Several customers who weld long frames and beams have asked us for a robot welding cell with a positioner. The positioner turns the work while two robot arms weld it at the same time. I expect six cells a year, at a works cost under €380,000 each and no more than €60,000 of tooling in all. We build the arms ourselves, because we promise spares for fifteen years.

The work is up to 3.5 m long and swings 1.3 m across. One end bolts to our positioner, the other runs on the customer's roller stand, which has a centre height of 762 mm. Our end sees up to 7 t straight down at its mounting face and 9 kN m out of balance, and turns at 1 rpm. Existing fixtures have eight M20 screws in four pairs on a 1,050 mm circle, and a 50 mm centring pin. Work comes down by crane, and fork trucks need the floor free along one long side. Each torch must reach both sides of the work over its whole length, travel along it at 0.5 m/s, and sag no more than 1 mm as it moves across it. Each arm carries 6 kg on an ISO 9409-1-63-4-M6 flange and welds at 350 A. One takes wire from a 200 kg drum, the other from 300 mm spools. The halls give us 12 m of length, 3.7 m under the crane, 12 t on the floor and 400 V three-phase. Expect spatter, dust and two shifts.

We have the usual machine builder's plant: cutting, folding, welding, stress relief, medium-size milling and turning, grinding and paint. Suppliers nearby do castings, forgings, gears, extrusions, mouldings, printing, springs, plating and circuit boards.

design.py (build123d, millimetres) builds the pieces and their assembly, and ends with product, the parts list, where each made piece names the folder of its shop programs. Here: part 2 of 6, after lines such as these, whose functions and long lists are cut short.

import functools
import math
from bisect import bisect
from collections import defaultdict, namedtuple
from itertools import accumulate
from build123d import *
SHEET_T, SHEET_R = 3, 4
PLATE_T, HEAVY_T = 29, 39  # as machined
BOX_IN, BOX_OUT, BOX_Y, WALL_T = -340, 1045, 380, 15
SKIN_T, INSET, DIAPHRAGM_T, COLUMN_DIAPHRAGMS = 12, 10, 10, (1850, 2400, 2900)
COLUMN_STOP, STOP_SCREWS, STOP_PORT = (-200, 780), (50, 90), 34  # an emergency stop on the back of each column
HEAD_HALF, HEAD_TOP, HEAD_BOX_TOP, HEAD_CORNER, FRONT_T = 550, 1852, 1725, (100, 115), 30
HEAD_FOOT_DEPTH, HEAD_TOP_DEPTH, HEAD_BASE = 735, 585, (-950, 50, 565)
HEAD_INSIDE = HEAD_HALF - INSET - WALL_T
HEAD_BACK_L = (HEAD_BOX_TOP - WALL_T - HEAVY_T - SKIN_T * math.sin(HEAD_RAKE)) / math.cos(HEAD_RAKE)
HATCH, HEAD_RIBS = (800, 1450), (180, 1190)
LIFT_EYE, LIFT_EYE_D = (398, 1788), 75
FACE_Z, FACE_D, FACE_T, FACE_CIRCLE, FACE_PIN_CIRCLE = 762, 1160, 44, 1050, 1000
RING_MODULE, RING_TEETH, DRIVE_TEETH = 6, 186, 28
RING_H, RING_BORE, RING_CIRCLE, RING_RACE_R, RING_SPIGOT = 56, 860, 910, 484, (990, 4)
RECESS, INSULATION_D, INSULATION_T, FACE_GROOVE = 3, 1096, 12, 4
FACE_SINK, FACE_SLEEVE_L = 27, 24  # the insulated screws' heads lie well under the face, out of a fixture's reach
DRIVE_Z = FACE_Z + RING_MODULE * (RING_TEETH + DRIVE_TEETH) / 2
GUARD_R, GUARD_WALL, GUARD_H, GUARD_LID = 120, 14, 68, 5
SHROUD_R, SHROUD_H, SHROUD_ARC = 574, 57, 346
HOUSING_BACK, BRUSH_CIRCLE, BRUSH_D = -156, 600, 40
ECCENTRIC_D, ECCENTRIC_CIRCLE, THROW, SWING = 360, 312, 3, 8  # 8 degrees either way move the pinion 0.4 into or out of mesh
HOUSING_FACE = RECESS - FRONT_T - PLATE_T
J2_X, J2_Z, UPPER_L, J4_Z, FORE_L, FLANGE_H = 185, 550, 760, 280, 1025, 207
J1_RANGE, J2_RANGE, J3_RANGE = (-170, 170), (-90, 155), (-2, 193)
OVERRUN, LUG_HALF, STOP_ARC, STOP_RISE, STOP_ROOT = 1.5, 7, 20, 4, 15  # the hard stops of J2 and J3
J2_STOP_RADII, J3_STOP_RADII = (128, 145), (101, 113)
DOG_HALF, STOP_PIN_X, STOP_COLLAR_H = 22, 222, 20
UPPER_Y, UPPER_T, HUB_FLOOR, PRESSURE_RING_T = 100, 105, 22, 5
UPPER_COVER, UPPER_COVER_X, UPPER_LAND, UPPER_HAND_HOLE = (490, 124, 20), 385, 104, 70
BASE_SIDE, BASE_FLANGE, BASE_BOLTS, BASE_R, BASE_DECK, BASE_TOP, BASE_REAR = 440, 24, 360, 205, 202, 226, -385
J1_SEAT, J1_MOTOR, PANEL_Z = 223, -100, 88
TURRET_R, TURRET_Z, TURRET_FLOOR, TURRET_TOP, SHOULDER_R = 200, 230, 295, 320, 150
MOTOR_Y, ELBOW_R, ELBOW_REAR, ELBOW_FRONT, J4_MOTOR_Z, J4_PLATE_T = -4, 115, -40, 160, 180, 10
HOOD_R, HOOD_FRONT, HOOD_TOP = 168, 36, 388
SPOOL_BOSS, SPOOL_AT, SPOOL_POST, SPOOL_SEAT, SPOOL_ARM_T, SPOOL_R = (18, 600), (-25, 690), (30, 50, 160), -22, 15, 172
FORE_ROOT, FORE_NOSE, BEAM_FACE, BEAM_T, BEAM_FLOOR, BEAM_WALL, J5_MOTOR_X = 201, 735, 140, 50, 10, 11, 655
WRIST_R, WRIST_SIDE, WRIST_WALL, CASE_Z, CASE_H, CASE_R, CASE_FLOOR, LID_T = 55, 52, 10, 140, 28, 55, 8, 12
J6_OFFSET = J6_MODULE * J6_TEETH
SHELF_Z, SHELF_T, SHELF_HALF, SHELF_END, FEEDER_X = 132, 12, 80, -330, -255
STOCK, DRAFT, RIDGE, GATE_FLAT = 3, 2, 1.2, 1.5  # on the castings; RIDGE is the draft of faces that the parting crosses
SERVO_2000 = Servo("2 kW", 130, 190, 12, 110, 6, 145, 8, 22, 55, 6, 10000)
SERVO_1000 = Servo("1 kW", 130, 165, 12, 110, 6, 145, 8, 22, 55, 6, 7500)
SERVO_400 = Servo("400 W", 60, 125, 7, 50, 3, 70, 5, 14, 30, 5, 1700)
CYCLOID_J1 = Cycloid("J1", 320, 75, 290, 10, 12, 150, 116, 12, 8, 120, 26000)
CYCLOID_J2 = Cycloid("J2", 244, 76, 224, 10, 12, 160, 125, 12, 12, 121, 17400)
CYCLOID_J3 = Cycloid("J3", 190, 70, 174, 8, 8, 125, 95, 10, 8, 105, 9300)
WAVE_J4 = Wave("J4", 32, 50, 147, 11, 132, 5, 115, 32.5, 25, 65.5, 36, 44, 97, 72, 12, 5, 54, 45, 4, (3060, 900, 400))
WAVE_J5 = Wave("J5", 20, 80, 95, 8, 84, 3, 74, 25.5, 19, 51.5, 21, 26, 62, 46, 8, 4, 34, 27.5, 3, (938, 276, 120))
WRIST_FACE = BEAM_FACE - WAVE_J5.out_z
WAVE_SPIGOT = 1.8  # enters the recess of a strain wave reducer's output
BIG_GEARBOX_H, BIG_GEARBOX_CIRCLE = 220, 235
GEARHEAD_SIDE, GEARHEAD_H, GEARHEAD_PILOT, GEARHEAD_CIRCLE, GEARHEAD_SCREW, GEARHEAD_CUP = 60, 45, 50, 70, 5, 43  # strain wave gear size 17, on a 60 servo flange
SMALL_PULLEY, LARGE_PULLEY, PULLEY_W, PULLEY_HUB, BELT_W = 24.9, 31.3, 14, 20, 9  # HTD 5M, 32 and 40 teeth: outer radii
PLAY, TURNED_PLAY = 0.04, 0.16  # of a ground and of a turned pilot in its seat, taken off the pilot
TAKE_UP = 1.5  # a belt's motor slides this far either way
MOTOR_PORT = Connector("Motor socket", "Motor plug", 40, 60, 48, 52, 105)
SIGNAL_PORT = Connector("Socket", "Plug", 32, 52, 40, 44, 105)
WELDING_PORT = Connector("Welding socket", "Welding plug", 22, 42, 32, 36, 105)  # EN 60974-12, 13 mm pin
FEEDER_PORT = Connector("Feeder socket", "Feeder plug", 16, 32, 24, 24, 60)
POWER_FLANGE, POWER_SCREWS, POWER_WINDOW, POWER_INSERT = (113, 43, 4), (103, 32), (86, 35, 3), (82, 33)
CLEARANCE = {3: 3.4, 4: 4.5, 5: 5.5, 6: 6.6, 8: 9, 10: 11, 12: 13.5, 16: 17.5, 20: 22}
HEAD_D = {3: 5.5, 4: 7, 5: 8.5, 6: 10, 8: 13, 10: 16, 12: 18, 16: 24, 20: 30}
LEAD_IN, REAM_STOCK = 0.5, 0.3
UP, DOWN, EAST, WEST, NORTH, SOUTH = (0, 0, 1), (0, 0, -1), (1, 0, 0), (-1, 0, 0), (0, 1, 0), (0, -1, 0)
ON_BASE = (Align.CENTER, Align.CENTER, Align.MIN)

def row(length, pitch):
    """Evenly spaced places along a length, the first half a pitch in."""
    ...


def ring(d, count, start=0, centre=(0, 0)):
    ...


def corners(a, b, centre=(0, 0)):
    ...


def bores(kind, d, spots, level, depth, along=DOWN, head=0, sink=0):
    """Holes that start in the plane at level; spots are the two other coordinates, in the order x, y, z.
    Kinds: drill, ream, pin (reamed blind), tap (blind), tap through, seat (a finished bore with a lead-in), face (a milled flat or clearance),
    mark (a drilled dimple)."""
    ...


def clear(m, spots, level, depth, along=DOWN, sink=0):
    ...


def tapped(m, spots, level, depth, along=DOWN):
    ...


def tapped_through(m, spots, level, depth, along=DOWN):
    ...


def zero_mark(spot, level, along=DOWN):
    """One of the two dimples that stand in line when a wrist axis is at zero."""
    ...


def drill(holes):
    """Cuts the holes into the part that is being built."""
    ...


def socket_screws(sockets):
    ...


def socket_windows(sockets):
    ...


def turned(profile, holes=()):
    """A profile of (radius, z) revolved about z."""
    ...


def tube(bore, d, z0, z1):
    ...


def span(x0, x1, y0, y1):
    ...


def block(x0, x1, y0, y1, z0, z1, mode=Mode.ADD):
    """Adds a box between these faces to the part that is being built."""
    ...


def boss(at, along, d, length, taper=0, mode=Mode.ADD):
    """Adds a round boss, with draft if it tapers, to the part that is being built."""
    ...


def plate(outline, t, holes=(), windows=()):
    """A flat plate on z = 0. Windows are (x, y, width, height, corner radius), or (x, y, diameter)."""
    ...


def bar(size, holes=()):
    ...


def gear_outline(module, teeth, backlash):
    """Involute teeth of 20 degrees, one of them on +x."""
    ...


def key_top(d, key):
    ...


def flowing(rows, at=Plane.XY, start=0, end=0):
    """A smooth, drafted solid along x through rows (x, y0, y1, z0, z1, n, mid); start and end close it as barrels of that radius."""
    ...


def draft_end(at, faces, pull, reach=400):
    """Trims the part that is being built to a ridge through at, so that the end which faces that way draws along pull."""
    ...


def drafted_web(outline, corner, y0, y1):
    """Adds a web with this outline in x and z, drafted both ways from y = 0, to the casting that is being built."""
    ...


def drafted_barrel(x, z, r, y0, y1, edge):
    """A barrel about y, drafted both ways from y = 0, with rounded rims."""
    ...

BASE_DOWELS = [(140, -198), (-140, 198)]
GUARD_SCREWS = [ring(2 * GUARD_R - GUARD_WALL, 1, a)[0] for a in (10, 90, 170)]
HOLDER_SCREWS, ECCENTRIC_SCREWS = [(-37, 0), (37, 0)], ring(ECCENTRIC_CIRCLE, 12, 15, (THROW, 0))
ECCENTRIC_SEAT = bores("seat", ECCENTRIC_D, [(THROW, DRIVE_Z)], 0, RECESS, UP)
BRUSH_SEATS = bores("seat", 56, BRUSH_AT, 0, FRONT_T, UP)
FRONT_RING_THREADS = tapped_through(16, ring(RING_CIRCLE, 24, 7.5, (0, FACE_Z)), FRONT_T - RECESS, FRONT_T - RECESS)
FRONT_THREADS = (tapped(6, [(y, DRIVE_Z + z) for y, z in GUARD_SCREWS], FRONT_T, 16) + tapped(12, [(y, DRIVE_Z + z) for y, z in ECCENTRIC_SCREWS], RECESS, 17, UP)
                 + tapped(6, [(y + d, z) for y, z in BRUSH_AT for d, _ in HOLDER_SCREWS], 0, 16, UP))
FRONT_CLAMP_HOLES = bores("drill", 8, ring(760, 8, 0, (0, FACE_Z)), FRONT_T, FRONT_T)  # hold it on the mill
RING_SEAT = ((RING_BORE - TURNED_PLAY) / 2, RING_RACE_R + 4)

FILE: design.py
def make_headstock_front():
    w, (a, b), (pilot, rim) = HEAD_HALF, HEAD_CORNER, RING_SEAT
    outline = [(-w, HEAVY_T), (w, HEAVY_T), (w, HEAD_TOP - b), (w - a, HEAD_TOP), (a - w, HEAD_TOP), (-w, HEAD_TOP - b)]
    eyes = [(s * LIFT_EYE[0], LIFT_EYE[1], LIFT_EYE_D) for s in (-1, 1)]
    seat = [(pilot - LEAD_IN, FRONT_T), (pilot, FRONT_T - LEAD_IN), (pilot, FRONT_T - RECESS), (rim, FRONT_T - RECESS), (rim, FRONT_T)]
    with BuildPart() as front:
        with BuildSketch():
            Polygon(*outline, align=None)
            with Locations((0, FACE_Z)):
                Circle(FACE_D / 2)  # closes the gear shroud from behind
            for y, z, d in (*eyes, (0, FACE_Z, 300), (0, DRIVE_Z, 210)):
                with Locations((y, z)):
                    Circle(d / 2, mode=Mode.SUBTRACT)
        extrude(amount=FRONT_T, dir=UP)
        with Locations((0, FACE_Z)):
            add(turned(seat), mode=Mode.SUBTRACT)
        drill(ECCENTRIC_SEAT + BRUSH_SEATS + FRONT_RING_THREADS + FRONT_THREADS + FRONT_CLAMP_HOLES)
    return front.part


def make_gear_shroud():
    """Keeps fingers and spatter out of the ring gear; open on +x for the pinion."""
    with BuildPart() as shroud:
        with BuildSketch(Plane.XZ.rotated((0, 0, 180 - SHROUD_ARC / 2))):
            Polygon(*span(SHROUD_R, SHROUD_R + SHEET_T, 0, SHROUD_H), align=None)
        revolve(axis=Axis.Z, revolution_arc=SHROUD_ARC)
    return shroud.part


HEAD_SIDE = [(-HEAD_FOOT_DEPTH, HEAVY_T), (-FRONT_T, HEAVY_T), (-FRONT_T, HEAD_BOX_TOP), (-HEAD_TOP_DEPTH, HEAD_BOX_TOP)]
TYPE_PLATE_AT, TYPE_PLATE = (-265, 1627), (170, 65, 1)
TYPE_PLATE_HOLES = clear(4, corners(152, 47), TYPE_PLATE[2], TYPE_PLATE[2])
NEAR_SIDE_HOLES = tapped(4, corners(152, 47, TYPE_PLATE_AT), WALL_T, 9)
HEAD_PANEL = -400
HEAD_SOCKETS = [(port, (HEAD_PANEL, z)) for port, z in ((WELDING_PORT, 400), (WELDING_PORT, 500), (MOTOR_PORT, 900), (SIGNAL_PORT, 1000))]
STOP_BUTTON_AT, LOADING_STOP_AT, HEAD_EARTH = (HEAD_PANEL, 1450), (485, 400), (HEAD_PANEL, 760)
FAR_SIDE_HOLES = tapped(4, socket_screws(HEAD_SOCKETS) + corners(*STOP_SCREWS, STOP_BUTTON_AT), 0, 9, UP) + tapped(5, [HEAD_EARTH], WALL_T, 8)


def make_headstock_near_side():
    return plate(HEAD_SIDE, WALL_T, NEAR_SIDE_HOLES)


def make_headstock_far_side():
    return plate(HEAD_SIDE, WALL_T, FAR_SIDE_HOLES, [*socket_windows(HEAD_SOCKETS), (*STOP_BUTTON_AT, STOP_PORT)])


def make_type_plate():
    return bar(TYPE_PLATE, TYPE_PLATE_HOLES)


def make_headstock_top():
    return plate(span(-HEAD_TOP_DEPTH, -FRONT_T, -HEAD_INSIDE, HEAD_INSIDE), WALL_T)


def make_headstock_rib():
    return plate([(-FRONT_T, -HEAD_INSIDE), (-FRONT_T, HEAD_INSIDE), (-300, HEAD_INSIDE), (-180, 250), (-180, -250), (-300, -HEAD_INSIDE)], WALL_T)


HATCH_SCREWS = [(s * (HATCH[0] / 2 + 25), z - 875) for s in (-1, 1) for z in row(1750, 350)] + [(0, s * (HATCH[1] / 2 + 25)) for s in (-1, 1)]
BACK_HOLES = tapped_through(8, HATCH_SCREWS, SKIN_T, SKIN_T) + tapped_through(4, corners(*STOP_SCREWS, LOADING_STOP_AT), SKIN_T, SKIN_T)
HATCH_HOLES = clear(8, HATCH_SCREWS, SHEET_T, SHEET_T)


def make_headstock_back():
    return plate(span(-HEAD_INSIDE, HEAD_INSIDE, -HEAD_BACK_L / 2, HEAD_BACK_L / 2), SKIN_T, BACK_HOLES, [(0, 0, *HATCH, 60), (*LOADING_STOP_AT, STOP_PORT)])


def make_service_cover():
    return bar((HATCH[0] + 90, HATCH[1] + 90, SHEET_T), HATCH_HOLES)


FACE_SPOTS = ring(FACE_CIRCLE, 36, 2)
FACE_BOLTS = [p for k, p in enumerate(FACE_SPOTS) if k % 9 > 1]
FACE_BOLT_HOLES = bores("drill", 20, FACE_BOLTS, FACE_T, FACE_T, head=36, sink=FACE_SINK)
FACE_HOLES = (tapped_through(20, [p for k, p in enumerate(FACE_SPOTS) if k % 9 < 2], FACE_T, FACE_T)
              + tapped(12, ring(FACE_PIN_CIRCLE, 18, 7), FACE_T, 22))
FACE_BORE = bores("seat", 50, [(0, 0)], FACE_T, FACE_T)  # 50 H7 locates the fixture


def disc(d, t, holes, bore=0):
    return turned(tube(bore, d, 0, t), holes)


INSULATION_SEAT = (RING_SPIGOT[0] / 2 - 5, INSULATION_D / 2)


def make_faceplate():
    inner, pilot = INSULATION_SEAT
    with BuildPart() as faceplate:
        add(disc(FACE_D, FACE_T, FACE_HOLES + FACE_BOLT_HOLES + FACE_BORE))
        add(turned([(inner, 0), (inner, FACE_GROOVE), (pilot, FACE_GROOVE), (pilot, LEAD_IN), (pilot + LEAD_IN, 0)]), mode=Mode.SUBTRACT)
    return faceplate.part


INSULATION_HOLES = bores("drill", 20, FACE_BOLTS, INSULATION_T, INSULATION_T)


def make_insulating_ring():
    """It sits on the gear ring's spigot, and centres the faceplate."""
    return disc(INSULATION_D - TURNED_PLAY, INSULATION_T, INSULATION_HOLES, RING_SPIGOT[0])


HOUSING_NOSE, HOUSING_SCREWS = 150, ring(180, 10)
ECCENTRIC_HOLES = clear(16, HOUSING_SCREWS, PLATE_T, PLATE_T)
ECCENTRIC_BORE = bores("seat", HOUSING_NOSE, [(0, 0)], 0, PLATE_T, UP)
ECCENTRIC_CLAMPS = clear(12, ECCENTRIC_SCREWS, 0, PLATE_T, UP)


def eccentric_slots():
    with BuildSketch() as slots:
        with Locations((THROW, 0)):
            with PolarLocations(0, len(ECCENTRIC_SCREWS), 15):
                SlotArc(Edge.make_circle(ECCENTRIC_CIRCLE / 2, start_angle=-SWING, end_angle=SWING), CLEARANCE[12])
    return slots.sketch


def make_eccentric_plate():
    """Carries the faceplate's drive, and is turned in its recess to set the backlash."""
    with BuildPart() as part:
        boss((THROW, 0, 0), UP, ECCENTRIC_D - TURNED_PLAY, PLATE_T)
        extrude(eccentric_slots(), amount=PLATE_T, dir=UP, mode=Mode.SUBTRACT)
        drill(ECCENTRIC_BORE + ECCENTRIC_HOLES)
    return part.part


TAPER_BEARING, SHAFT_SEAL, CONE_BACKS = (75, 115, 25), (90, 115, 12), (-15, -140)  # the two bearings stand back to back
NOSE_R, CUP_R = (HOUSING_NOSE - TURNED_PLAY) / 2, 57.49  # 115 M7
CUP_FLOORS = (CONE_BACKS[0] - TAPER_BEARING[2], CONE_BACKS[1] + TAPER_BEARING[2])
HOUSING_OUTSIDE = [(NOSE_R - 1, -2), (NOSE_R, -3), (NOSE_R, HOUSING_FACE), (105, HOUSING_FACE), (106, HOUSING_FACE - 1), (106, HOUSING_BACK + 20), (129, HOUSING_BACK + 20),
                   (130, HOUSING_BACK + 19), (130, HOUSING_BACK)]
HOUSING_REAR_BORE = [(CUP_R + 1, HOUSING_BACK), (CUP_R, HOUSING_BACK + 1), (CUP_R, CUP_FLOORS[1]), (52, CUP_FLOORS[1])]
HOUSING_FRONT_BORE = [(CUP_R + 1, -2), (CUP_R, -3), (CUP_R, CUP_FLOORS[0]), (52, CUP_FLOORS[0])]
HOUSING_HOLES = tapped(16, HOUSING_SCREWS, HOUSING_FACE, 24) + tapped_through(12, ring(BIG_GEARBOX_CIRCLE, 8), HOUSING_BACK, 20, UP)


def make_pinion_housing():
    return turned(HOUSING_OUTSIDE + HOUSING_REAR_BORE + HOUSING_FRONT_BORE[::-1], HOUSING_HOLES)


DRIVE_FACES, DRIVE_BACKLASH = (5, 55), 0.04  # off each gear's teeth, as the eccentric plate is set
JOURNAL_R, GEARBOX_SEAT_R, JOURNAL_END, SHAFT_END = 37.51, 34.99, -148, -264  # 75 m5, 70 h6
CLIP_GROOVE = (72, CONE_BACKS[1] - 3.65, 2.65)  # DIN 471, 75 shaft
SHAFT_KEY = (70, 20, 12, 100, -211)  # DIN 6885 A: shaft, width, height, length, middle; two of them bear 88 MPa at the rated 1,660 N m


def shaft_profile(stock=0):
    """From the gearbox's end to the pinion; stock is left on the ground seats."""
    seat, journal, lip = GEARBOX_SEAT_R + stock, JOURNAL_R + stock, SHAFT_SEAL[0] / 2 + stock
    return [(seat - 1, SHAFT_END), (seat, SHAFT_END + 1), (seat, JOURNAL_END), (journal - 1, JOURNAL_END), (journal, JOURNAL_END + 1), (journal, CONE_BACKS[0]),
            (lip - 1, CONE_BACKS[0]), (lip, CONE_BACKS[0] + 1), (lip, DRIVE_FACES[0])]


def make_pinion_shaft():
    """The pinion is cut on it, and its teeth are hardened."""
    d, width, height, length, z = SHAFT_KEY
    with BuildPart() as shaft:
        add(turned([(0, SHAFT_END), *shaft_profile(), (0, DRIVE_FACES[0])]))
        extrude(Pos(0, 0, DRIVE_FACES[0]) * gear_outline(RING_MODULE, DRIVE_TEETH, DRIVE_BACKLASH), amount=DRIVE_FACES[1] - DRIVE_FACES[0], dir=UP)
        add(turned(tube(CLIP_GROOVE[0], 80, CLIP_GROOVE[1], sum(CLIP_GROOVE[1:]))), mode=Mode.SUBTRACT)
        for side in (-1, 1):
            with BuildSketch(Plane.YZ.offset(side * (key_top(d, width) - height))):
                with Locations((0, z)):
                    SlotOverall(length, width, rotation=90)
            extrude(amount=side * height, mode=Mode.SUBTRACT)
    return shaft.part


GUARD_HOLES = clear(6, GUARD_SCREWS, GUARD_H, GUARD_H, sink=8)


def guard_outline():
    with BuildSketch() as outline:
        Circle(GUARD_R)
        with Locations((0, FACE_Z - DRIVE_Z)):
            Circle(FACE_D / 2 + 5, mode=Mode.SUBTRACT)
    return outline.sketch


def make_pinion_guard():
    with BuildPart() as guard:
        extrude(guard_outline(), amount=GUARD_H)
        boss((0, 0, 0), UP, 2 * (GUARD_R - GUARD_WALL), GUARD_H - GUARD_LID, mode=Mode.SUBTRACT)
        drill(GUARD_HOLES)
    return guard.part


HOLDER_BACK = -FRONT_T - 10  # flanged inside the box, so that the brush is changed through the hatch
HOLDER_FRONT = [(27, 55), (27.95, 54), (27.95, -FRONT_T), (46, -FRONT_T), (46, HOLDER_BACK)]
HOLDER_INSIDE = [(9, HOLDER_BACK), (9, -19), (BRUSH_D / 2 + 0.1, -19), (BRUSH_D / 2 + 0.1, 54), (BRUSH_D / 2 + 1, 55)]
HOLDER_HOLES = clear(6, HOLDER_SCREWS, HOLDER_BACK, 10, UP)
BRUSH_SPRING = {"wire": 2.5, "outer": 34, "active_coils": 4, "free_length": 48, "fitted_length": 30}


def make_brush_holder():
    return turned(HOLDER_FRONT + HOLDER_INSIDE, HOLDER_HOLES)


def make_spring(coil):
    # The room that the coil fills as fitted
    return turned(tube(coil["outer"] - 2 * coil["wire"], coil["outer"], 0, coil["fitted_length"]))


# ======== Arm: castings. Each has its outer body as cast, its core with the prints, and the cuts that finish it.

def motor_seat(servo, centre, level, along, wall):
    """The pilot recess, shaft hole and threads for a servo's flange."""
    return (bores("seat", servo.pilot, [centre], level, servo.spigot + 1, along) + bores("face", 50, [centre], level, wall, along)
            + tapped(servo.screw, ring(servo.circle, 4, 45, centre), level, 2 * servo.screw, along))


def case_spots(unit, centre=(0, 0)):
    spots = ring(unit.circle, unit.count, 180 / unit.count, centre)
    return [p for p in spots if p[0] > -125] if unit is CYCLOID_J1 else spots


def output_spots(unit, centre=(0, 0)):
    return ring(unit.out_circle, unit.out_count, 0, centre)


def output_pilot(unit):
    """The recess in a strain wave reducer's output."""
    return unit.shaft + 5


def output_dowel(unit, turn=0):
    return ring(unit.out_circle, 1, turn + 180 / unit.out_count)


def stop_block(between, radii, start, arc):
    """Adds a drafted piece of a ring to the casting that is being built. It is drawn on the plane between two links, and stands beyond it."""
    with BuildSketch(between) as sector:
        Circle(radii[1])
        Circle(radii[0], mode=Mode.SUBTRACT)
        Polygon((0, 0), *ring(4 * radii[1], 1, start), *ring(4 * radii[1], 1, start + arc), align=None, mode=Mode.INTERSECT)
    extrude(sector.sketch, amount=STOP_RISE, taper=DRAFT)
    extrude(sector.sketch, amount=-STOP_ROOT, taper=-DRAFT)


def stop_blocks(x, z, radii, low, high):
    """The two that the upper arm's lug meets when it runs past these angles about +y."""
    between = Plane((x, UPPER_Y, z), x_dir=EAST, z_dir=NORTH)
    for start in (low - OVERRUN - LUG_HALF - STOP_ARC, high + OVERRUN + LUG_HALF):
        stop_block(between, radii, start, STOP_ARC)


PANEL_SIZE, PANEL_WINDOW = (206, 156, 5), (166, 116, 12)
PANEL_SCREWS = corners(186, 136)
BASE_BOLT_HOLES = clear(16, corners(BASE_BOLTS, BASE_BOLTS), BASE_FLANGE - 2, BASE_FLANGE - 2)
BASE_PINS = bores("ream", 12, BASE_DOWELS, 0, BASE_FLANGE, UP)
J1_CASE_HOLES = clear(CYCLOID_J1.screw, case_spots(CYCLOID_J1), BASE_DECK, J1_SEAT - BASE_DECK, UP)
STOP_PIN_THREAD = tapped(16, [(STOP_PIN_X, 0)], BASE_TOP, 34)
BASE_CUTS = (bores("face", 348, [(0, 0)], BASE_DECK - STOCK, STOCK, UP) + motor_seat(SERVO_2000, (J1_MOTOR, 0), BASE_DECK, UP, J1_SEAT - BASE_DECK)
             + J1_CASE_HOLES + BASE_PINS + bores("seat", CYCLOID_J1.d, [(0, 0)], BASE_TOP, BASE_TOP - J1_SEAT)
             + bores("face", 36, corners(BASE_BOLTS, BASE_BOLTS), BASE_FLANGE, 2) + BASE_BOLT_HOLES + STOP_PIN_THREAD
             + tapped_through(6, [(y, PANEL_Z + z) for y, z in PANEL_SCREWS], BASE_REAR, 15, EAST))


@functools.cache
def base_as_cast():
    with BuildPart() as casting:
        with BuildSketch(Plane.XY.offset(-STOCK)):
            with Locations((BASE_REAR - 5.5 + 150, 0)):
                RectangleRounded(300, 232, 10)
        extrude(amount=2 * PANEL_Z + 6, taper=RIDGE)
        fillet(casting.edges().group_by(Axis.Z)[-1], 5)
        with BuildSketch(Plane.XY.offset(-STOCK)):
            RectangleRounded(BASE_SIDE, BASE_SIDE, 60)
        extrude(amount=BASE_FLANGE + STOCK, taper=DRAFT)
        with BuildSketch(Plane.XZ) as drum:
            Polygon((0, 10), (BASE_R + 13, 10), (BASE_R + 12, BASE_FLANGE - 1), (BASE_R + 2, BASE_FLANGE + 10), (BASE_R - 3, BASE_TOP + STOCK), (0, BASE_TOP + STOCK), align=None)
            fillet([v for v in drum.vertices() if abs(v.X - BASE_R - 2) < 0.1], 20)
        revolve(axis=Axis.Z)
        with BuildSketch(Plane.XY.offset(-STOCK)):  # the rib under J1's stop pin
            SlotCenterPoint((BASE_R, 0), (STOP_PIN_X, 0), 42)
        extrude(amount=BASE_TOP + 2 * STOCK, taper=RIDGE)
    return casting.part


@functools.cache
def base_core():
    with BuildPart() as core:
        block(BASE_REAR + 15, -100, -101, 101, 11, 2 * PANEL_Z - 10)
        fillet(core.edges(), 4)
        boss((0, 0, BASE_DECK - STOCK), DOWN, 2 * BASE_R - 28, BASE_DECK, -1)
        fillet(core.edges().group_by(Axis.Z)[-1], 8)
        with BuildSketch(Plane.YZ.offset(BASE_REAR)):
            with Locations((0, PANEL_Z)):
                RectangleRounded(*PANEL_WINDOW)
        extrude(amount=20, both=True)
        with BuildPart():  # the window's tail print
            with BuildSketch(Plane((BASE_REAR - 20, 0, -STOCK))):
                Rectangle(60, 200)
            extrude(amount=2 * PANEL_Z - 15, taper=DRAFT)
            add(base_as_cast(), mode=Mode.SUBTRACT)
        boss((0, 0, -STOCK), DOWN, 2 * BASE_R - 10, 50, 5)
        boss((0, 0, BASE_DECK - 10), UP, 62, 70, DRAFT)
    return core.part


def make_arm_base():
    with BuildPart() as base:
        add(base_as_cast())
        add(base_core(), mode=Mode.SUBTRACT)
        block(BASE_REAR, BASE_SIDE, -BASE_SIDE, BASE_SIDE, 0, BASE_TOP, Mode.INTERSECT)
        drill(BASE_CUTS)
    return base.part


UPRIGHT = Plane((0, 0, 0), x_dir=UP, z_dir=NORTH)
CHEEK = [(304, 42, 188, -80, 80, 3, 0), (340, 42, 208, -78, 86, 3.2, 0), (400, 42, 252, -64, 89, 3.5, 0), (460, 42, 295, -40, 89, 4, 0), (505, 44, 318, -22, 88, 4, 0), (545, 50, 322, -14, 85, 4, 0)]
CHEEK_ROOM = [(280, 100, 168, -52, 52, 2.5, 0), (322, 92, 178, -60, 64, 2.8, 0), (360, 58, 206, -61, 74, 3, 0), (410, 55, 244, -46, 76, 3.3, 0), (455, 57, 274, -28, 74, 3.5, 0)]
J2_AT, J2_SEAT, RING_FACE = (J2_X, J2_Z), UPPER_Y - CYCLOID_J2.height, UPPER_Y - 7
J2_CASE_HOLES = clear(CYCLOID_J2.screw, case_spots(CYCLOID_J2, J2_AT), MOTOR_Y, J2_SEAT - MOTOR_Y, NORTH)
SPOOL_SCREWS = [(SPOOL_BOSS[0] - 10, SPOOL_BOSS[1] + z) for z in (-13, 13)]
SPOOL_BOSS_HOLES = clear(8, SPOOL_SCREWS, 25, 25 - SPOOL_SEAT, SOUTH)
TURRET_BUSH = (60, 55)
HOOD_SCREWS = [ring(2 * HOOD_R + 22, 1, a)[0] for a in (125, 180, 235)]
DOG_HOLES = bores("drill", 8, [(-262, z) for z in (251, 275, 299)], DOG_HALF, 2 * DOG_HALF, SOUTH)
CHEEK_THREADS = tapped_through(8, [(120, 362), (120, 392)], -78, 30, NORTH)  # for a transport bracket
TURRET_CUTS = (bores("seat", CYCLOID_J1.out_d, [(0, 0)], TURRET_FLOOR, 3, UP) + tapped(CYCLOID_J1.out_screw, output_spots(CYCLOID_J1), TURRET_FLOOR + 3, 26, UP)
               + bores("seat", CYCLOID_J2.d, [J2_AT], J2_SEAT + 12, 12, SOUTH) + SPOOL_BOSS_HOLES
               + bores("face", CYCLOID_J2.d + 2, [J2_AT], MOTOR_Y - STOCK, STOCK, NORTH) + motor_seat(SERVO_2000, J2_AT, MOTOR_Y, NORTH, J2_SEAT - MOTOR_Y) + J2_CASE_HOLES
               + bores("face", 100, [SPOOL_BOSS], SPOOL_SEAT - STOCK, STOCK, NORTH) + tapped(5, HOOD_SCREWS, TURRET_TOP, 15))

def reducer_pockets(unit, x, z):
    """Casts the motor's recess and the reducer's pocket into the barrel that is being built."""
    floor = UPPER_Y - unit.height
    boss((x, MOTOR_Y - STOCK, z), SOUTH, unit.d + 8, 70, -8, Mode.SUBTRACT)
    boss((x, floor + STOCK, z), NORTH, unit.d - 2 * STOCK - 1, 12, -DRAFT, Mode.SUBTRACT)
    boss((x, floor + 12, z), NORTH, unit.d + 6, 70, -DRAFT, Mode.SUBTRACT)


@functools.cache
def turret_as_cast():
    with BuildPart() as casting:
        boss((0, 0, TURRET_Z - 10), UP, 2 * TURRET_R, TURRET_TOP - TURRET_Z + 15)
        draft_end((0, 0, TURRET_TOP), UP, NORTH)
        draft_end((0, 0, TURRET_Z - 5.8), DOWN, NORTH)
        drafted_web([(-295, TURRET_Z + 6), (-180, TURRET_Z + 6), (-180, TURRET_TOP - 5), (-295, TURRET_TOP - 5)], 8, -DOG_HALF, DOG_HALF)  # J1's stop dog
        add(drafted_barrel(J2_X, J2_Z, SHOULDER_R, -20, RING_FACE, 7))
        add(flowing(CHEEK, UPRIGHT))
        add(drafted_barrel(*SPOOL_BOSS, 42, SPOOL_SEAT - STOCK, 25, 2))
        reducer_pockets(CYCLOID_J2, *J2_AT)
        stop_blocks(*J2_AT, J2_STOP_RADII, *(end - 90 for end in J2_RANGE))
    return casting.part


@functools.cache
def turret_core():
    with BuildPart() as core:
        add(flowing(CHEEK_ROOM, UPRIGHT))
        boss((J2_X, -100, J2_Z), NORTH, 2 * SHOULDER_R - 10, 200, mode=Mode.SUBTRACT)
        boss((0, 0, TURRET_FLOOR), DOWN, 2 * TURRET_R - 22, 140)
        boss((0, 0, TURRET_FLOOR - 5), UP, TURRET_BUSH[0], 65)
    return core.part


def make_turret():
    with BuildPart() as turret:
        add(turret_as_cast())
        add(turret_core(), mode=Mode.SUBTRACT)
        boss((0, 0, TURRET_Z), DOWN, 3 * TURRET_R, 20, mode=Mode.SUBTRACT)
        boss((J2_X + SHOULDER_R - GATE_FLAT, 0, J2_Z), EAST, 200, 10, mode=Mode.SUBTRACT)  # where the gate was
        drill(TURRET_CUTS + DOG_HOLES + CHEEK_THREADS)
    return turret.part


UPPER_PARTING = 50
UPPER_ROWS = [(x, -w, w, z0, z1, n, UPPER_PARTING) for x, w, z0, z1, n in (
    (-114, 114, 6, UPPER_T, 5), (30, 112, 6, UPPER_T, 5), (190, 93, 8, 101, 5), (570, 87, 8, 98, 5), (725, 101, 6, 102, 5), (UPPER_L + 103, 103, 6, 102, 5))]
UPPER_ROOM = [(x, -w, w, z0, z1, n, UPPER_PARTING) for x, w, z0, z1, n in (
    (40, 62, 29, 84, 3), (90, 78, 27, 90, 3.5), (140, 87, 18, 92, 4.5), (200, 83, 17, 91, 4.5), (570, 78, 17, 89, 4.5), (630, 80, 18, 89, 4.5), (685, 70, 27, 87, 3.5), (730, 54, 29, 82, 3))]
UPPER_HUBS = [(0, CYCLOID_J2), (UPPER_L, CYCLOID_J3)]
HUB_HOLES = {unit: clear(unit.out_screw, output_spots(unit, (x, 0)), HUB_FLOOR, HUB_FLOOR) for x, unit in UPPER_HUBS}
GREASE_PORTS = tapped_through(10, [(x, 0) for x, _ in UPPER_HUBS], HUB_FLOOR, HUB_FLOOR)
UPPER_COVER_SCREWS = [(UPPER_COVER_X + x, y) for x in (-228, 0, 228) for y in (-48, 48)]
UPPER_COVER_THREADS = tapped_through(6, UPPER_COVER_SCREWS, UPPER_LAND, 18)
UPPER_CUTS = GREASE_PORTS + UPPER_COVER_THREADS + [h for x, unit in UPPER_HUBS for h in bores("face", unit.out_d + 36, [(x, 0)], -4 - STOCK, STOCK, UP) + bores("seat", unit.out_d, [(x, 0)], -4, 4, UP)
              + bores("face", unit.out_d, [(x, 0)], HUB_FLOOR + STOCK, STOCK) + HUB_HOLES[unit]]


@functools.cache
def upper_arm_as_cast():
    with BuildPart() as casting:
        add(flowing(UPPER_ROWS, start=UPPER_ROWS[0][2], end=UPPER_ROWS[-1][2]))
        for x, unit in UPPER_HUBS:
            boss((x, 0, 40), DOWN, unit.out_d + 36, 44 + STOCK, 8)
        for x, toward, radii in ((0, EAST, J2_STOP_RADII), (UPPER_L, WEST, J3_STOP_RADII)):
            stop_block(Plane((x, 0, 0), x_dir=toward, z_dir=DOWN), radii, -LUG_HALF, 2 * LUG_HALF)
        with BuildSketch(Plane((UPPER_COVER_X, 0, UPPER_LAND - 18))):  # the cover's land
            RectangleRounded(*(size + 3 for size in UPPER_COVER))
        extrude(amount=18 + STOCK, taper=DRAFT)
    return casting.part


@functools.cache
def upper_arm_core():
    with BuildPart() as core:
        add(flowing(UPPER_ROOM))
        for x, unit in UPPER_HUBS:
            boss((x, 0, HUB_FLOOR + STOCK), UP, unit.out_d + 24, UPPER_T + 10, 1.5)
        for x in (-110, 110):  # the harness is drawn in and tied through these
            boss((UPPER_COVER_X + x, 0, 80), UP, UPPER_HAND_HOLE, 60, 1.5)
    return core.part


def make_upper_arm():
    with BuildPart() as arm:
        add(upper_arm_as_cast())
        add(upper_arm_core(), mode=Mode.SUBTRACT)
        boss((UPPER_ROWS[0][0] + GATE_FLAT, 0, UPPER_PARTING), WEST, 200, 10, mode=Mode.SUBTRACT)  # where the gate was
        with Locations((UPPER_COVER_X, 0, UPPER_LAND)):
            Box(UPPER_COVER[0] + 6, UPPER_COVER[1] + 6, 2 * STOCK, align=ON_BASE, mode=Mode.SUBTRACT)
        drill(UPPER_CUTS)
    return arm.part


ELBOW_ROWS = [(x, z0, z1, -w, w, n, 0) for x, z0, z1, w, n in (
    (ELBOW_REAR - 8, 119, 378, 92, 3), (30, 119, 378, 94, 3), (85, 120, 378, 95, 2.8), (120, 140, 377, 96, 2.4), (148, 172, 377, 96, 2.1), (ELBOW_FRONT + 8, 182, 378, 96, 2))]
ELBOW_ROOM = [(x, z0, z1, -w, w, n, 0) for x, z0, z1, w, n in (
    (ELBOW_REAR - 70, 136, 361, 75, 3), (ELBOW_REAR + 15, 136, 361, 75, 3), (10, 132, 367, 83, 3), (80, 132, 367, 84, 2.8), (112, 152, 365, 82, 2.4), (ELBOW_FRONT - 20, 198, 358, 76, 2.1))]
J3_SEAT, J4_AT = UPPER_Y - CYCLOID_J3.height, (0, J4_Z)
J3_CASE_HOLES = clear(CYCLOID_J3.screw, case_spots(CYCLOID_J3), MOTOR_Y, J3_SEAT - MOTOR_Y, NORTH)
J4_PLATE_SCREWS = [*corners(146, 162, (0, 248.5)), (0, 369.5)]
ELBOW_PLUG = tapped_through(10, [(95, 310)], 86, 12, SOUTH)
ELBOW_SIDE_CUTS = bores("face", 22, [ELBOW_PLUG[0].at[::2]], 95, 9, SOUTH) + ELBOW_PLUG + tapped_through(6, [(85, 262), (85, 292)], -97, 18, NORTH)  # a sight plug, and threads for a hose clip
ELBOW_CUTS = (bores("seat", CYCLOID_J3.d, [(0, 0)], J3_SEAT + 12, 12, SOUTH) + bores("face", CYCLOID_J3.d + 2, [(0, 0)], MOTOR_Y - STOCK, STOCK, NORTH)
              + motor_seat(SERVO_1000, (0, 0), MOTOR_Y, NORTH, J3_SEAT - MOTOR_Y) + J3_CASE_HOLES
              + bores("seat", WAVE_J4.body, [J4_AT], ELBOW_FRONT, 21, WEST) + tapped(WAVE_J4.screw, ring(WAVE_J4.circle, 12, 0, J4_AT), ELBOW_FRONT, 12, WEST)
              + tapped(6, J4_PLATE_SCREWS, ELBOW_REAR, 13, EAST))
ELBOW_MARK = zero_mark((ELBOW_FRONT - 6, 0), 377.5)


@functools.cache
def elbow_as_cast():
    with BuildPart() as casting:
        add(flowing(ELBOW_ROWS, Plane.XZ))
        draft_end((ELBOW_REAR - 5, 0, 0), WEST, NORTH)
        draft_end((ELBOW_FRONT + 5, 0, 0), EAST, NORTH)
        drafted_web([(ELBOW_REAR + 4, 40), (98, 40), (140, 215), (ELBOW_REAR + 4, 215)], 10, -12, 44)
        add(drafted_barrel(0, 0, ELBOW_R + 2, -17, RING_FACE, 5))
        reducer_pockets(CYCLOID_J3, 0, 0)
        stop_blocks(0, 0, J3_STOP_RADII, *J3_RANGE)
    return casting.part


@functools.cache
def elbow_core():
    with BuildPart() as core:
        add(flowing(ELBOW_ROOM, Plane.XZ))
        boss((ELBOW_FRONT - 40, 0, J4_Z), EAST, WAVE_J4.body - 2 * STOCK, 90)
    return core.part


def make_elbow():
    with BuildPart() as elbow:
        add(elbow_as_cast())
        add(elbow_core(), mode=Mode.SUBTRACT)
        block(ELBOW_REAR - 20, ELBOW_REAR, -120, 120, ELBOW_R - 2, 400, Mode.SUBTRACT)
        block(ELBOW_FRONT, ELBOW_FRONT + 20, -120, 120, ELBOW_R, 400, Mode.SUBTRACT)
        boss((0, 0, GATE_FLAT - ELBOW_R - 2), DOWN, 200, 10, mode=Mode.SUBTRACT)  # where the gate was
        drill(ELBOW_CUTS + ELBOW_SIDE_CUTS + ELBOW_MARK)
    return elbow.part


FORE_ROWS = [(x, y0, y1, -h, h, n, 0) for x, y0, y1, h, n in (
    (FORE_ROOT - 8, -95, 95, 94, 2), (235, -95, 95, 94, 2), (275, -88, 88, 87, 2), (450, -85, 85, 84, 2), (540, -82, 94, 83, 2.2),
    (600, -79, 122, 83, 2.8), (655, -75, 131, 83, 3), (700, -68, 128, 78, 3), (FORE_NOSE + 4, -58, 108, 62, 2.6))]
FORE_ROOM = [(x, y0, y1, -h, h, n, 0) for x, y0, y1, h, n in (
    (226, -62, 62, 62, 2), (270, -79, 79, 79, 2), (450, -77, 77, 76, 2), (540, -74, 85, 75, 2.2), (600, -71, 110, 74, 2.7), (655, -66, 117, 73, 2.9), (695, -60, 112, 68, 2.8), (724, -51, 86, 55, 2.4))]
FORE_PILOT, FORE_CIRCLE, NOSE_BORE = 120, 156, 92
BEAM_CIRCLE = 118
BEAM_SCREWS, BEAM_DOWELS, FORE_DOWEL = ring(BEAM_CIRCLE, 6, 30), ring(BEAM_CIRCLE, 2), ring(FORE_CIRCLE, 1)
FORE_CUTS = (bores("face", 210, [(0, 0)], FORE_ROOT - 5, 5, EAST) + bores("seat", FORE_PILOT, [(0, 0)], FORE_ROOT, 6, EAST) + tapped(6, ring(FORE_CIRCLE, 8, 22.5), FORE_ROOT, 14, EAST)
             + bores("pin", 6, FORE_DOWEL, FORE_ROOT, 11, EAST) + bores("face", 170, [(J5_MOTOR_X, 0)], BEAM_FACE + 5, 5, SOUTH)
             + tapped(6, [(J5_MOTOR_X + x, z) for x, z in BEAM_SCREWS], BEAM_FACE, 13, SOUTH) + bores("pin", 6, [(J5_MOTOR_X + x, z) for x, z in BEAM_DOWELS], BEAM_FACE, 11, SOUTH))


@functools.cache
def forearm_as_cast():
    with BuildPart() as casting:
        add(flowing(FORE_ROWS))
        boss((J5_MOTOR_X, 60, 0), NORTH, 146, BEAM_FACE - 50)
        draft_end((FORE_ROOT - 4.5, 0, 0), WEST, UP)
        draft_end((FORE_NOSE, 0, 0), EAST, UP)
        draft_end((J5_MOTOR_X, BEAM_FACE + 4.5, 0), NORTH, UP)
    return casting.part


@functools.cache
def forearm_core():
    with BuildPart() as core:
        add(flowing(FORE_ROOM))
        boss((250, 0, 0), WEST, FORE_PILOT - 2 * STOCK, 100)
        boss((FORE_NOSE - 40, 0, 0), EAST, NOSE_BORE, 85)
        boss((J5_MOTOR_X, 70, 0), NORTH, NOSE_BORE, 115)
    return core.part


def make_forearm():
    with BuildPart() as forearm:
        add(forearm_as_cast())
        add(forearm_core(), mode=Mode.SUBTRACT)
        drill(FORE_CUTS)
    return forearm.part


# ======== Arm: machined, cut and printed pieces

POWER_AT, PANEL_SOCKETS = (-27, -32), {SIGNAL_PORT: (62, -32), WELDING_PORT: (-69, 22), FEEDER_PORT: (70, 14)}
BOARD_AT, BOARD_SIZE, GAS_AT = (0, 31), (110, 44, 1.6), (70, 45)
BOARD_SCREWS, BOARD_PLUGS, BATTERY_PLUG, PANEL_EARTH = corners(100, 34), (-48, 23, 37), -20, (-76, -6)
BATTERY_AT, BATTERY_SCREWS, BATTERY_LEAD = (0, 21), [(-36, 0), (36, 0)], (-BATTERY_PLUG, 7)  # outside, where the cell is changed with the power on
PANEL_HOLES = clear(6, PANEL_SCREWS, PANEL_SIZE[2], PANEL_SIZE[2])
PANEL_THREADS = [h for m, spots in ((3, [(x, BOARD_AT[1] + y) for x, y in BOARD_SCREWS]), (4, socket_screws(PANEL_SOCKETS.items())), (4, [(x, BATTERY_AT[1]) for x, _ in BATTERY_SCREWS]),
                                    (4, corners(*POWER_SCREWS, POWER_AT)), (5, [PANEL_EARTH]), (12, [GAS_AT])) for h in tapped_through(m, spots, PANEL_SIZE[2], PANEL_SIZE[2])]
BOARD_HOLES = bores("drill", 3.2, BOARD_SCREWS, BOARD_SIZE[2], BOARD_SIZE[2])


def make_connector_panel():
    w, h, t = PANEL_SIZE
    return plate(span(-w / 2, w / 2, -h / 2, h / 2), t, PANEL_HOLES + PANEL_THREADS, [(*POWER_AT, *POWER_WINDOW), *socket_windows(PANEL_SOCKETS.items()), (*BATTERY_LEAD, 5)])


def make_battery_board():
    return bar(BOARD_SIZE, BOARD_HOLES)


HOOD_HOLES = clear(5, HOOD_SCREWS, TURRET_TOP + 6, 12)
HOOD_PORT, GROMMET_HOLE, HOOD_LAND = (-20, 352), 44, HOOD_R + 1


def make_cable_hood():
    with BuildPart() as hood:
        for wall, mode in ((0, Mode.ADD), (3, Mode.SUBTRACT)):
            with BuildPart(mode=mode) as skin:
                boss((0, 0, TURRET_TOP - 10), UP, 2 * (HOOD_R - wall), HOOD_TOP - TURRET_TOP + 10 - wall)
                block(HOOD_FRONT - wall, 200, -200, 200, 0, 500, Mode.SUBTRACT)
                fillet(skin.edges().filter_by(Axis.Z).group_by(Axis.X)[-1], 30 - wall)
                fillet(skin.edges().group_by(Axis.Z)[-1], 14 - wall)
                boss((HOOD_PORT[0], wall - HOOD_LAND, HOOD_PORT[1]), NORTH, GROMMET_HOLE + 12 - 2 * wall, 2 * (HOOD_LAND - wall))  # flat lands for the grommets
            if not wall:
                for x, y in HOOD_SCREWS:
                    boss((x * 0.98, y * 0.98, TURRET_TOP - 10), UP, 26, 16)
        fall = 200 * math.tan(math.radians(RIDGE))
        with BuildSketch(Plane.YZ):
            Polygon((-200, 290), (200, 290), (200, TURRET_TOP - fall), (0, TURRET_TOP), (-200, TURRET_TOP - fall), align=None)
        extrude(amount=220, both=True, mode=Mode.SUBTRACT)
        boss((HOOD_PORT[0], -200, HOOD_PORT[1]), NORTH, GROMMET_HOLE, 400, mode=Mode.SUBTRACT)
        drill(HOOD_HOLES)
    return hood.part


def pressure_ring_holes(unit):
    return clear(unit.out_screw, output_spots(unit), PRESSURE_RING_T, PRESSURE_RING_T)


def make_pressure_ring(unit):
    """Spreads the hub screws' preload over the aluminium."""
    width = HEAD_D[unit.out_screw] + 8
    return disc(unit.out_circle + width, PRESSURE_RING_T, pressure_ring_holes(unit), unit.out_circle - width)


UPPER_COVER_HOLES = clear(6, UPPER_COVER_SCREWS, SHEET_T, SHEET_T)


def make_upper_arm_cover():
    with BuildPart() as cover:
        with BuildSketch(Plane((UPPER_COVER_X, 0, 0))):
            RectangleRounded(*UPPER_COVER)
        extrude(amount=SHEET_T)
        drill(UPPER_COVER_HOLES)
    return cover.part


POST_THREADS = tapped(8, [(0, -13), (0, 13)], 0, 20, UP) + tapped(8, [(0, -13), (0, 13)], SPOOL_POST[2], 20)
SPOOL_ARM_HOLES = clear(8, SPOOL_SCREWS, SPOOL_ARM_T, SPOOL_ARM_T, sink=9)
SPOOL_HOLES = clear(8, [(SPOOL_AT[0] + x, SPOOL_AT[1]) for x in (-15, 15)], 0, SPOOL_ARM_T, UP)


def make_spool_post():
    return bar(SPOOL_POST, POST_THREADS)


def make_spool_arm():
    (x0, z0), (x1, z1) = SPOOL_SCREWS[0], SPOOL_AT
    return plate([(x0 - 30, z0 - 20), (x0 + 22, z0 - 20), (x0 + 22, z1 + 25), (x1 - 35, z1 + 25), (x1 - 35, z1 - 25)], SPOOL_ARM_T, SPOOL_ARM_HOLES + SPOOL_HOLES)


SHELF_SCREWS = [(y, SHELF_Z + SHELF_T / 2) for y in (-45, -15, 15, 45)]
BELT_COVER_SCREWS = [(-47, 235), (-38, 318), (38, 318), (47, 195)]
HARNESS_PORT, HARNESS_BUSH, WRIST_BUSH = (58, 245), (28, 22), (16, 12)
J4_PLATE_HOLES = clear(6, J4_PLATE_SCREWS, 0, J4_PLATE_T, UP)
J4_SHELF_HOLES = clear(6, SHELF_SCREWS, J4_PLATE_T, J4_PLATE_T, sink=6.3)
TUBE_BEARING_SEAT = bores("seat", 47, [J4_AT], J4_PLATE_T, J4_PLATE_T)  # 47 H7 right through: the outer ring floats, and the reducer locates the tube
J4_PLATE_CUTS = (bores("face", 43, [J4_AT], J4_PLATE_T, J4_PLATE_T) + bores("face", HARNESS_BUSH[0], [HARNESS_PORT], J4_PLATE_T, J4_PLATE_T)
                 + J4_PLATE_HOLES + J4_SHELF_HOLES + tapped_through(4, BELT_COVER_SCREWS, J4_PLATE_T, J4_PLATE_T))
J4_SLOTS = ((0, J4_MOTOR_Z), 90)


def motor_slots(centre, angle):
    """For the pilot and the screws of a belt's motor, which slides that way to tighten it."""
    with BuildSketch() as slots:
        with Locations(centre):
            SlotCenterToCenter(2 * TAKE_UP, SERVO_400.pilot + 0.5, rotation=angle)
        with Locations(*ring(SERVO_400.circle, 4, 45, centre)):
            SlotCenterToCenter(2 * TAKE_UP, CLEARANCE[SERVO_400.screw], rotation=angle)
    return slots.sketch


def make_j4_plate():
    with BuildPart() as part:
        with BuildSketch():
            with Locations((0, 248.5)):
                RectangleRounded(184, 258, 68)
        extrude(amount=J4_PLATE_T)
        extrude(motor_slots(*J4_SLOTS), amount=J4_PLATE_T, mode=Mode.SUBTRACT)
        drill(TUBE_BEARING_SEAT + J4_PLATE_CUTS)
    return part.part


BELT_COVER_H, LINER_MOUTH = 44, 8
BELT_COVER_EARS = [(-y, z) for y, z in BELT_COVER_SCREWS]
BELT_COVER_HOLES = clear(4, BELT_COVER_EARS, 4, 4)


def make_belt_cover():
    with BuildPart() as cover:
        for wall, mode in ((0, Mode.ADD), (2.5, Mode.SUBTRACT)):
            with BuildPart(mode=mode) as skin:
                with Locations(Location((0, J4_MOTOR_Z, 0), 90)):
                    add(wrap(SMALL_PULLEY + 10 - wall, LARGE_PULLEY + 10 - wall, J4_Z - J4_MOTOR_Z, BELT_COVER_H - wall))
                fillet(skin.edges().group_by(Axis.Z)[-1], 5 - wall)
                with BuildSketch():  # over the motor's screws
                    with Locations((0, J4_MOTOR_Z)):
                        RectangleRounded(70 - 2 * wall, 70 - 2 * wall, 8 - wall)
                extrude(amount=10 - wall)
            if not wall:
                with BuildSketch():
                    for y, z in BELT_COVER_EARS:
                        SlotCenterPoint((y * 0.7, z - 10 * (z > J4_Z)), (y, z), 13)
                extrude(amount=4)
        with BuildPart() as bush:  # carries the liner's rear end, and leads the cables in over a radius
            boss((*J4_AT, BELT_COVER_H - 6), UP, J4_LINER[0] + 10, 6 + LINER_MOUTH)
            fillet(bush.edges().group_by(Axis.Z)[-1], 1.5)
        drill(BELT_COVER_HOLES + bores("seat", J4_LINER[0] + 0.5, [J4_AT], BELT_COVER_H - 6, 8, UP) + bores("drill", LINER_LIP, [J4_AT], BELT_COVER_H, LINER_MOUTH, UP))
        fillet(cover.edges().group_by(Axis.Z)[-1].sort_by(SortBy.LENGTH)[0], 4)
    return cover.part


TUBE_L, TUBE_BORE, TUBE_SHOULDER, TUBE_SEAT_R = 206, 30, 160.5, 17.505  # 35 k5
TUBE_OUTSIDE = [(17, TUBE_L), (17.48, TUBE_L - 0.5), (17.48, TUBE_SHOULDER + 9), (TUBE_SEAT_R, TUBE_SHOULDER + 8), (TUBE_SEAT_R, TUBE_SHOULDER), (18.5, TUBE_SHOULDER), (18.5, 6), (27, 6), (27, 0)]
TUBE_SPIGOT_R, TUBE_SPIGOT_L = (WAVE_J4.bore - PLAY) / 2, 4  # centres the tube in the wave generator's bore
TUBE_SPIGOT = [(TUBE_SPIGOT_R - LEAD_IN, -TUBE_SPIGOT_L), (TUBE_SPIGOT_R, LEAD_IN - TUBE_SPIGOT_L), (TUBE_SPIGOT_R, 0)]
TUBE_HOLES = clear(WAVE_J4.in_screw, ring(WAVE_J4.in_circle, 6), 6, 6)


TUBE_FLAT = (TUBE_SHOULDER + 22, 10, 0.8)  # for the pulley's set screw: middle, width, depth


def make_drive_tube():
    z, width, depth = TUBE_FLAT
    with BuildPart() as part:
        add(turned([*TUBE_OUTSIDE, *TUBE_SPIGOT[::-1], (TUBE_BORE / 2, -TUBE_SPIGOT_L), (TUBE_BORE / 2, TUBE_L)], TUBE_HOLES))
        block(-20, depth - TUBE_BEARING[0] / 2, -10, 10, z - width / 2, z + width / 2, Mode.SUBTRACT)
    return part.part


J4_LINER, J5_LINER, LINER_WALL, LINER_LIP, GLUE_GAP = (28, 296), (18, 72), 1, 25.6, 0.05


def make_j4_cable_liner():
    """Keeps the cables off the spinning drive tube; the lips of forearm flange and belt cover hide its ends."""
    d, length = J4_LINER
    return turned(tube(d - 2 * LINER_WALL, d, 0, length))


def make_j5_cable_liner():
    """Keeps the cables off the reducer's spinning bore."""
    r, length = J5_LINER[0] / 2, J5_LINER[1]
    with BuildPart() as liner:
        add(turned([(r - 1.5, -2), (r + 3, -2), (r + 3, 0), (r, 0), (r, length), (r - 1.5, length)]))
        fillet(liner.edges().group_by(Axis.Z)[-1], 0.7)
        fillet(liner.edges().group_by(Axis.Z)[0].sort_by(SortBy.LENGTH)[0], 2)
    return liner.part


ADAPTER_T, ADAPTER_SPIGOT_R, LINER_SEAT_R = FORE_ROOT - ELBOW_FRONT - WAVE_J4.out_z, (output_pilot(WAVE_J4) - PLAY) / 2, J4_LINER[0] / 2 + GLUE_GAP
ADAPTER_FRONT = [(FORE_PILOT / 2 - 1, ADAPTER_T + 4), ((FORE_PILOT - TURNED_PLAY) / 2, ADAPTER_T + 3), ((FORE_PILOT - TURNED_PLAY) / 2, ADAPTER_T), (94, ADAPTER_T), (95, ADAPTER_T - 1)]
ADAPTER_REAR = [(95, -21), (94, -22)]
ADAPTER_SKIRT = [(89, -22), (88, -21), (88, 0), (ADAPTER_SPIGOT_R, 0), (ADAPTER_SPIGOT_R, -WAVE_SPIGOT)]
ADAPTER_BORE = [(22.6, -WAVE_SPIGOT), (22.6, 2), (LINER_SEAT_R, 2), (LINER_SEAT_R, ADAPTER_T), (LINER_LIP / 2, ADAPTER_T)]
ADAPTER_MOUTH = [(LINER_LIP / 2 + 3, ADAPTER_T + 4), (LINER_LIP / 2 + 0.9, ADAPTER_T + 3.1), (LINER_LIP / 2, ADAPTER_T + 1)]
ADAPTER_OUTPUT_HOLES = clear(WAVE_J4.out_screw, output_spots(WAVE_J4), ADAPTER_T + 4, ADAPTER_T + 4)
ADAPTER_FORE_HOLES = clear(6, ring(FORE_CIRCLE, 8, 22.5), 0, ADAPTER_T, UP)
ADAPTER_PINS = bores("ream", 4, output_dowel(WAVE_J4), ADAPTER_T + 4, ADAPTER_T + 4) + bores("ream", 6, FORE_DOWEL, ADAPTER_T, ADAPTER_T)
ADAPTER_MARK = zero_mark((0, -16), ADAPTER_REAR[0][0], SOUTH)


def make_forearm_flange():
    return turned(ADAPTER_FRONT + ADAPTER_REAR + ADAPTER_SKIRT + ADAPTER_BORE + ADAPTER_MOUTH[::-1], ADAPTER_OUTPUT_HOLES + ADAPTER_FORE_HOLES + ADAPTER_PINS + ADAPTER_MARK)


BEAM_ROOT, BEAM_PORT = J5_MOTOR_X - FORE_L, 38
J5_SLOTS = ((BEAM_ROOT, 0), 0)
BEAM_WIDE, BEAM_NARROW, BEAM_COVER_T, BEAM_COVER_SKIN, BEAM_COVER_EDGE = 86, 56, 18, 3, 5
BEAM_COVER_SCREWS = [(x, s * (w - BEAM_WALL / 2)) for x, w in ((BEAM_ROOT - 30, BEAM_WIDE), (-160, BEAM_NARROW), (-10, BEAM_NARROW)) for s in (-1, 1)]
BEAM_HOLES = clear(6, [(BEAM_ROOT + x, y) for x, y in BEAM_SCREWS], BEAM_FLOOR, BEAM_FLOOR)
BEAM_CUTS = (bores("seat", WAVE_J5.body, [(0, 0)], 0, BEAM_FLOOR, UP) + BEAM_HOLES + tapped(4, BEAM_COVER_SCREWS, BEAM_T, 10)
             + bores("ream", 6, [(BEAM_ROOT + x, y) for x, y in BEAM_DOWELS], 0, BEAM_FLOOR, UP)
             + bores("drill", WRIST_BUSH[0], [(BEAM_ROOT, BEAM_PORT)], 0, BEAM_FLOOR, UP) + tapped_through(WAVE_J5.screw, ring(WAVE_J5.circle, 12), 0, BEAM_FLOOR, UP))
BEAM_COVER_HOLES = clear(4, BEAM_COVER_SCREWS, BEAM_COVER_T, BEAM_COVER_T, sink=6)
BEAM_MARK = zero_mark((0, BEAM_FLOOR / 2), BEAM_NARROW, WEST)


def beam_outline(inset=0):
    """The wrist beam from the side, about the J5 axis."""
    turns = [(BEAM_ROOT - 90, BEAM_WIDE, 45), (BEAM_ROOT + 70, BEAM_WIDE, 90), (BEAM_ROOT + 170, BEAM_NARROW, 120), (BEAM_NARROW, BEAM_NARROW, BEAM_NARROW - 1)]
    with BuildSketch() as outline:
        Polygon(*[(x, -w) for x, w, _ in turns], *[(x, w) for x, w, _ in turns[::-1]], align=None)
        for x, _, r in turns:
            fillet([v for v in outline.vertices() if abs(v.X - x) < 1e-3], r)
        if inset:
            offset(amount=-inset)
    return outline.sketch


def make_wrist_beam():
    with BuildPart() as beam:
        extrude(beam_outline(), amount=BEAM_T)
        extrude(Pos(0, 0, BEAM_FLOOR) * beam_outline(BEAM_WALL), amount=BEAM_T, mode=Mode.SUBTRACT)
        extrude(motor_slots(*J5_SLOTS), amount=BEAM_FLOOR, mode=Mode.SUBTRACT)
        drill(BEAM_CUTS + BEAM_MARK)
    return beam.part


def make_wrist_beam_cover():
    with BuildPart() as cover:
        extrude(beam_outline(), amount=BEAM_COVER_T)
        fillet(cover.edges().group_by(Axis.Z)[-1], BEAM_COVER_EDGE)
        extrude(beam_outline(BEAM_WALL), amount=BEAM_COVER_T - BEAM_COVER_SKIN, mode=Mode.SUBTRACT)
        drill(BEAM_COVER_HOLES)
    return cover.part


WRIST_FLOOR = WRIST_FACE - WRIST_WALL
RELIEF_W, RELIEF_L, RELIEF_R, RELIEF_DEPTH = GEARHEAD_SIDE + 4, GEARHEAD_H + 8, 11, 4  # in the floor, for J6's gearhead
WRIST_LID_SCREWS = [(0, WRIST_WALL / 2 - WRIST_R), *corners(2 * WRIST_R - WRIST_WALL, 90, (0, 60))]
CASE_BOLT_R = CASE_R - 4.5
CASE_BOLTS = [(s * CASE_BOLT_R, WRIST_SIDE + 7) for s in (-1, 1)] + [ring(2 * CASE_BOLT_R, 1, a, (0, J6_OFFSET))[0] for a in (40, 140)]
CASE_DOWELS = [(s * CASE_BOLT_R, J6_OFFSET) for s in (-1, 1)]
CASE_LID_SCREWS = [ring(2 * CASE_R - 7.5, 1, a)[0] for a in (202.5, 270, 337.5)]
WRIST_HOLES = clear(WAVE_J5.out_screw, output_spots(WAVE_J5), WRIST_FLOOR, WRIST_WALL, NORTH)
WRIST_DOWEL = output_dowel(WAVE_J5, 180)
WRIST_CUTS = (WRIST_HOLES + bores("face", WAVE_J5.shaft + 1.2, [(0, 0)], WRIST_FACE + WAVE_SPIGOT, WAVE_SPIGOT + 2, SOUTH)
              + bores("drill", J5_LINER[0] + 2 * GLUE_GAP, [(0, 0)], WRIST_FACE, WRIST_WALL, SOUTH) + bores("ream", 4, WRIST_DOWEL, WRIST_FACE, WRIST_WALL, SOUTH)
              + tapped(4, WRIST_LID_SCREWS, WRIST_SIDE, 10, NORTH) + tapped(4, CASE_BOLTS, CASE_Z, 14) + bores("pin", 4, CASE_DOWELS, CASE_Z, 7))
WRIST_LID_HOLES = clear(4, WRIST_LID_SCREWS, SHEET_T, SHEET_T)
WRIST_MARK = zero_mark((WRIST_FLOOR, 0), -WRIST_R, EAST)


def wrist_outline(inset=0, top=CASE_Z):
    with BuildSketch() as outline:
        Circle(WRIST_R - inset)
        Rectangle(2 * (WRIST_R - inset), top, align=(Align.CENTER, Align.MIN))
    return outline.sketch


def gearhead_relief():
    with BuildSketch() as outline:
        with Locations((0, CASE_Z - RELIEF_L)):
            RectangleRounded(RELIEF_W, RELIEF_L + 2 * RELIEF_R, RELIEF_R, align=(Align.CENTER, Align.MIN))
    return outline.sketch


def make_wrist():
    with BuildPart() as wrist:
        extrude(Plane.XZ.offset(-WRIST_FACE) * wrist_outline(), amount=WRIST_FACE - WRIST_SIDE)
        fillet([e for e in wrist.edges().group_by(Axis.Y)[-1] if e.center().Z < CASE_Z - 1], BEAM_COVER_EDGE)
        boss((0, WRIST_FACE, 0), NORTH, output_pilot(WAVE_J5) - PLAY, WAVE_SPIGOT)
        extrude(Plane.XZ.offset(-WRIST_FLOOR) * wrist_outline(WRIST_WALL), amount=WRIST_FLOOR - WRIST_SIDE, mode=Mode.SUBTRACT)
        extrude(Plane.XZ.offset(-WRIST_FLOOR) * gearhead_relief(), amount=-RELIEF_DEPTH, mode=Mode.SUBTRACT)
        drill(WRIST_CUTS + WRIST_MARK)
    return wrist.part


def make_wrist_lid():
    with BuildPart() as lid:
        extrude(wrist_outline(top=CASE_Z - 0.5), amount=SHEET_T)
        drill(WRIST_LID_HOLES)
    return lid.part


def case_outline(inset=0):
    with BuildSketch() as outline:
        with Locations((0, J6_OFFSET / 2)):
            SlotCenterToCenter(J6_OFFSET, 2 * (CASE_R - inset), rotation=90)
    return outline.sketch


CASE_WALL = 9
GEARHEAD_SCREWS = ring(GEARHEAD_CIRCLE, 4, 45)
GEARHEAD_HOLES = clear(GEARHEAD_SCREW, [(x, J6_OFFSET + y) for x, y in GEARHEAD_SCREWS], CASE_FLOOR, CASE_FLOOR, sink=3)
GEARHEAD_SEAT, J6_BEARING_SEAT = bores("seat", GEARHEAD_PILOT, [(0, J6_OFFSET)], 0, CASE_FLOOR, UP), bores("seat", 95, [(0, 0)], LID_T, 2)
CASE_CUTS = (bores("seat", 36, [(0, 0)], 0, CASE_FLOOR, UP) + GEARHEAD_HOLES + bores("ream", 4, CASE_DOWELS, 0, CASE_H, UP)
             + clear(4, CASE_BOLTS, CASE_H, CASE_H) + tapped(3, CASE_LID_SCREWS, CASE_H, 9))
LID_BOLT_HOLES, LID_SCREW_HOLES = (clear(m, spots, LID_T, LID_T, sink=6.5) for m, spots in ((4, CASE_BOLTS), (3, CASE_LID_SCREWS)))
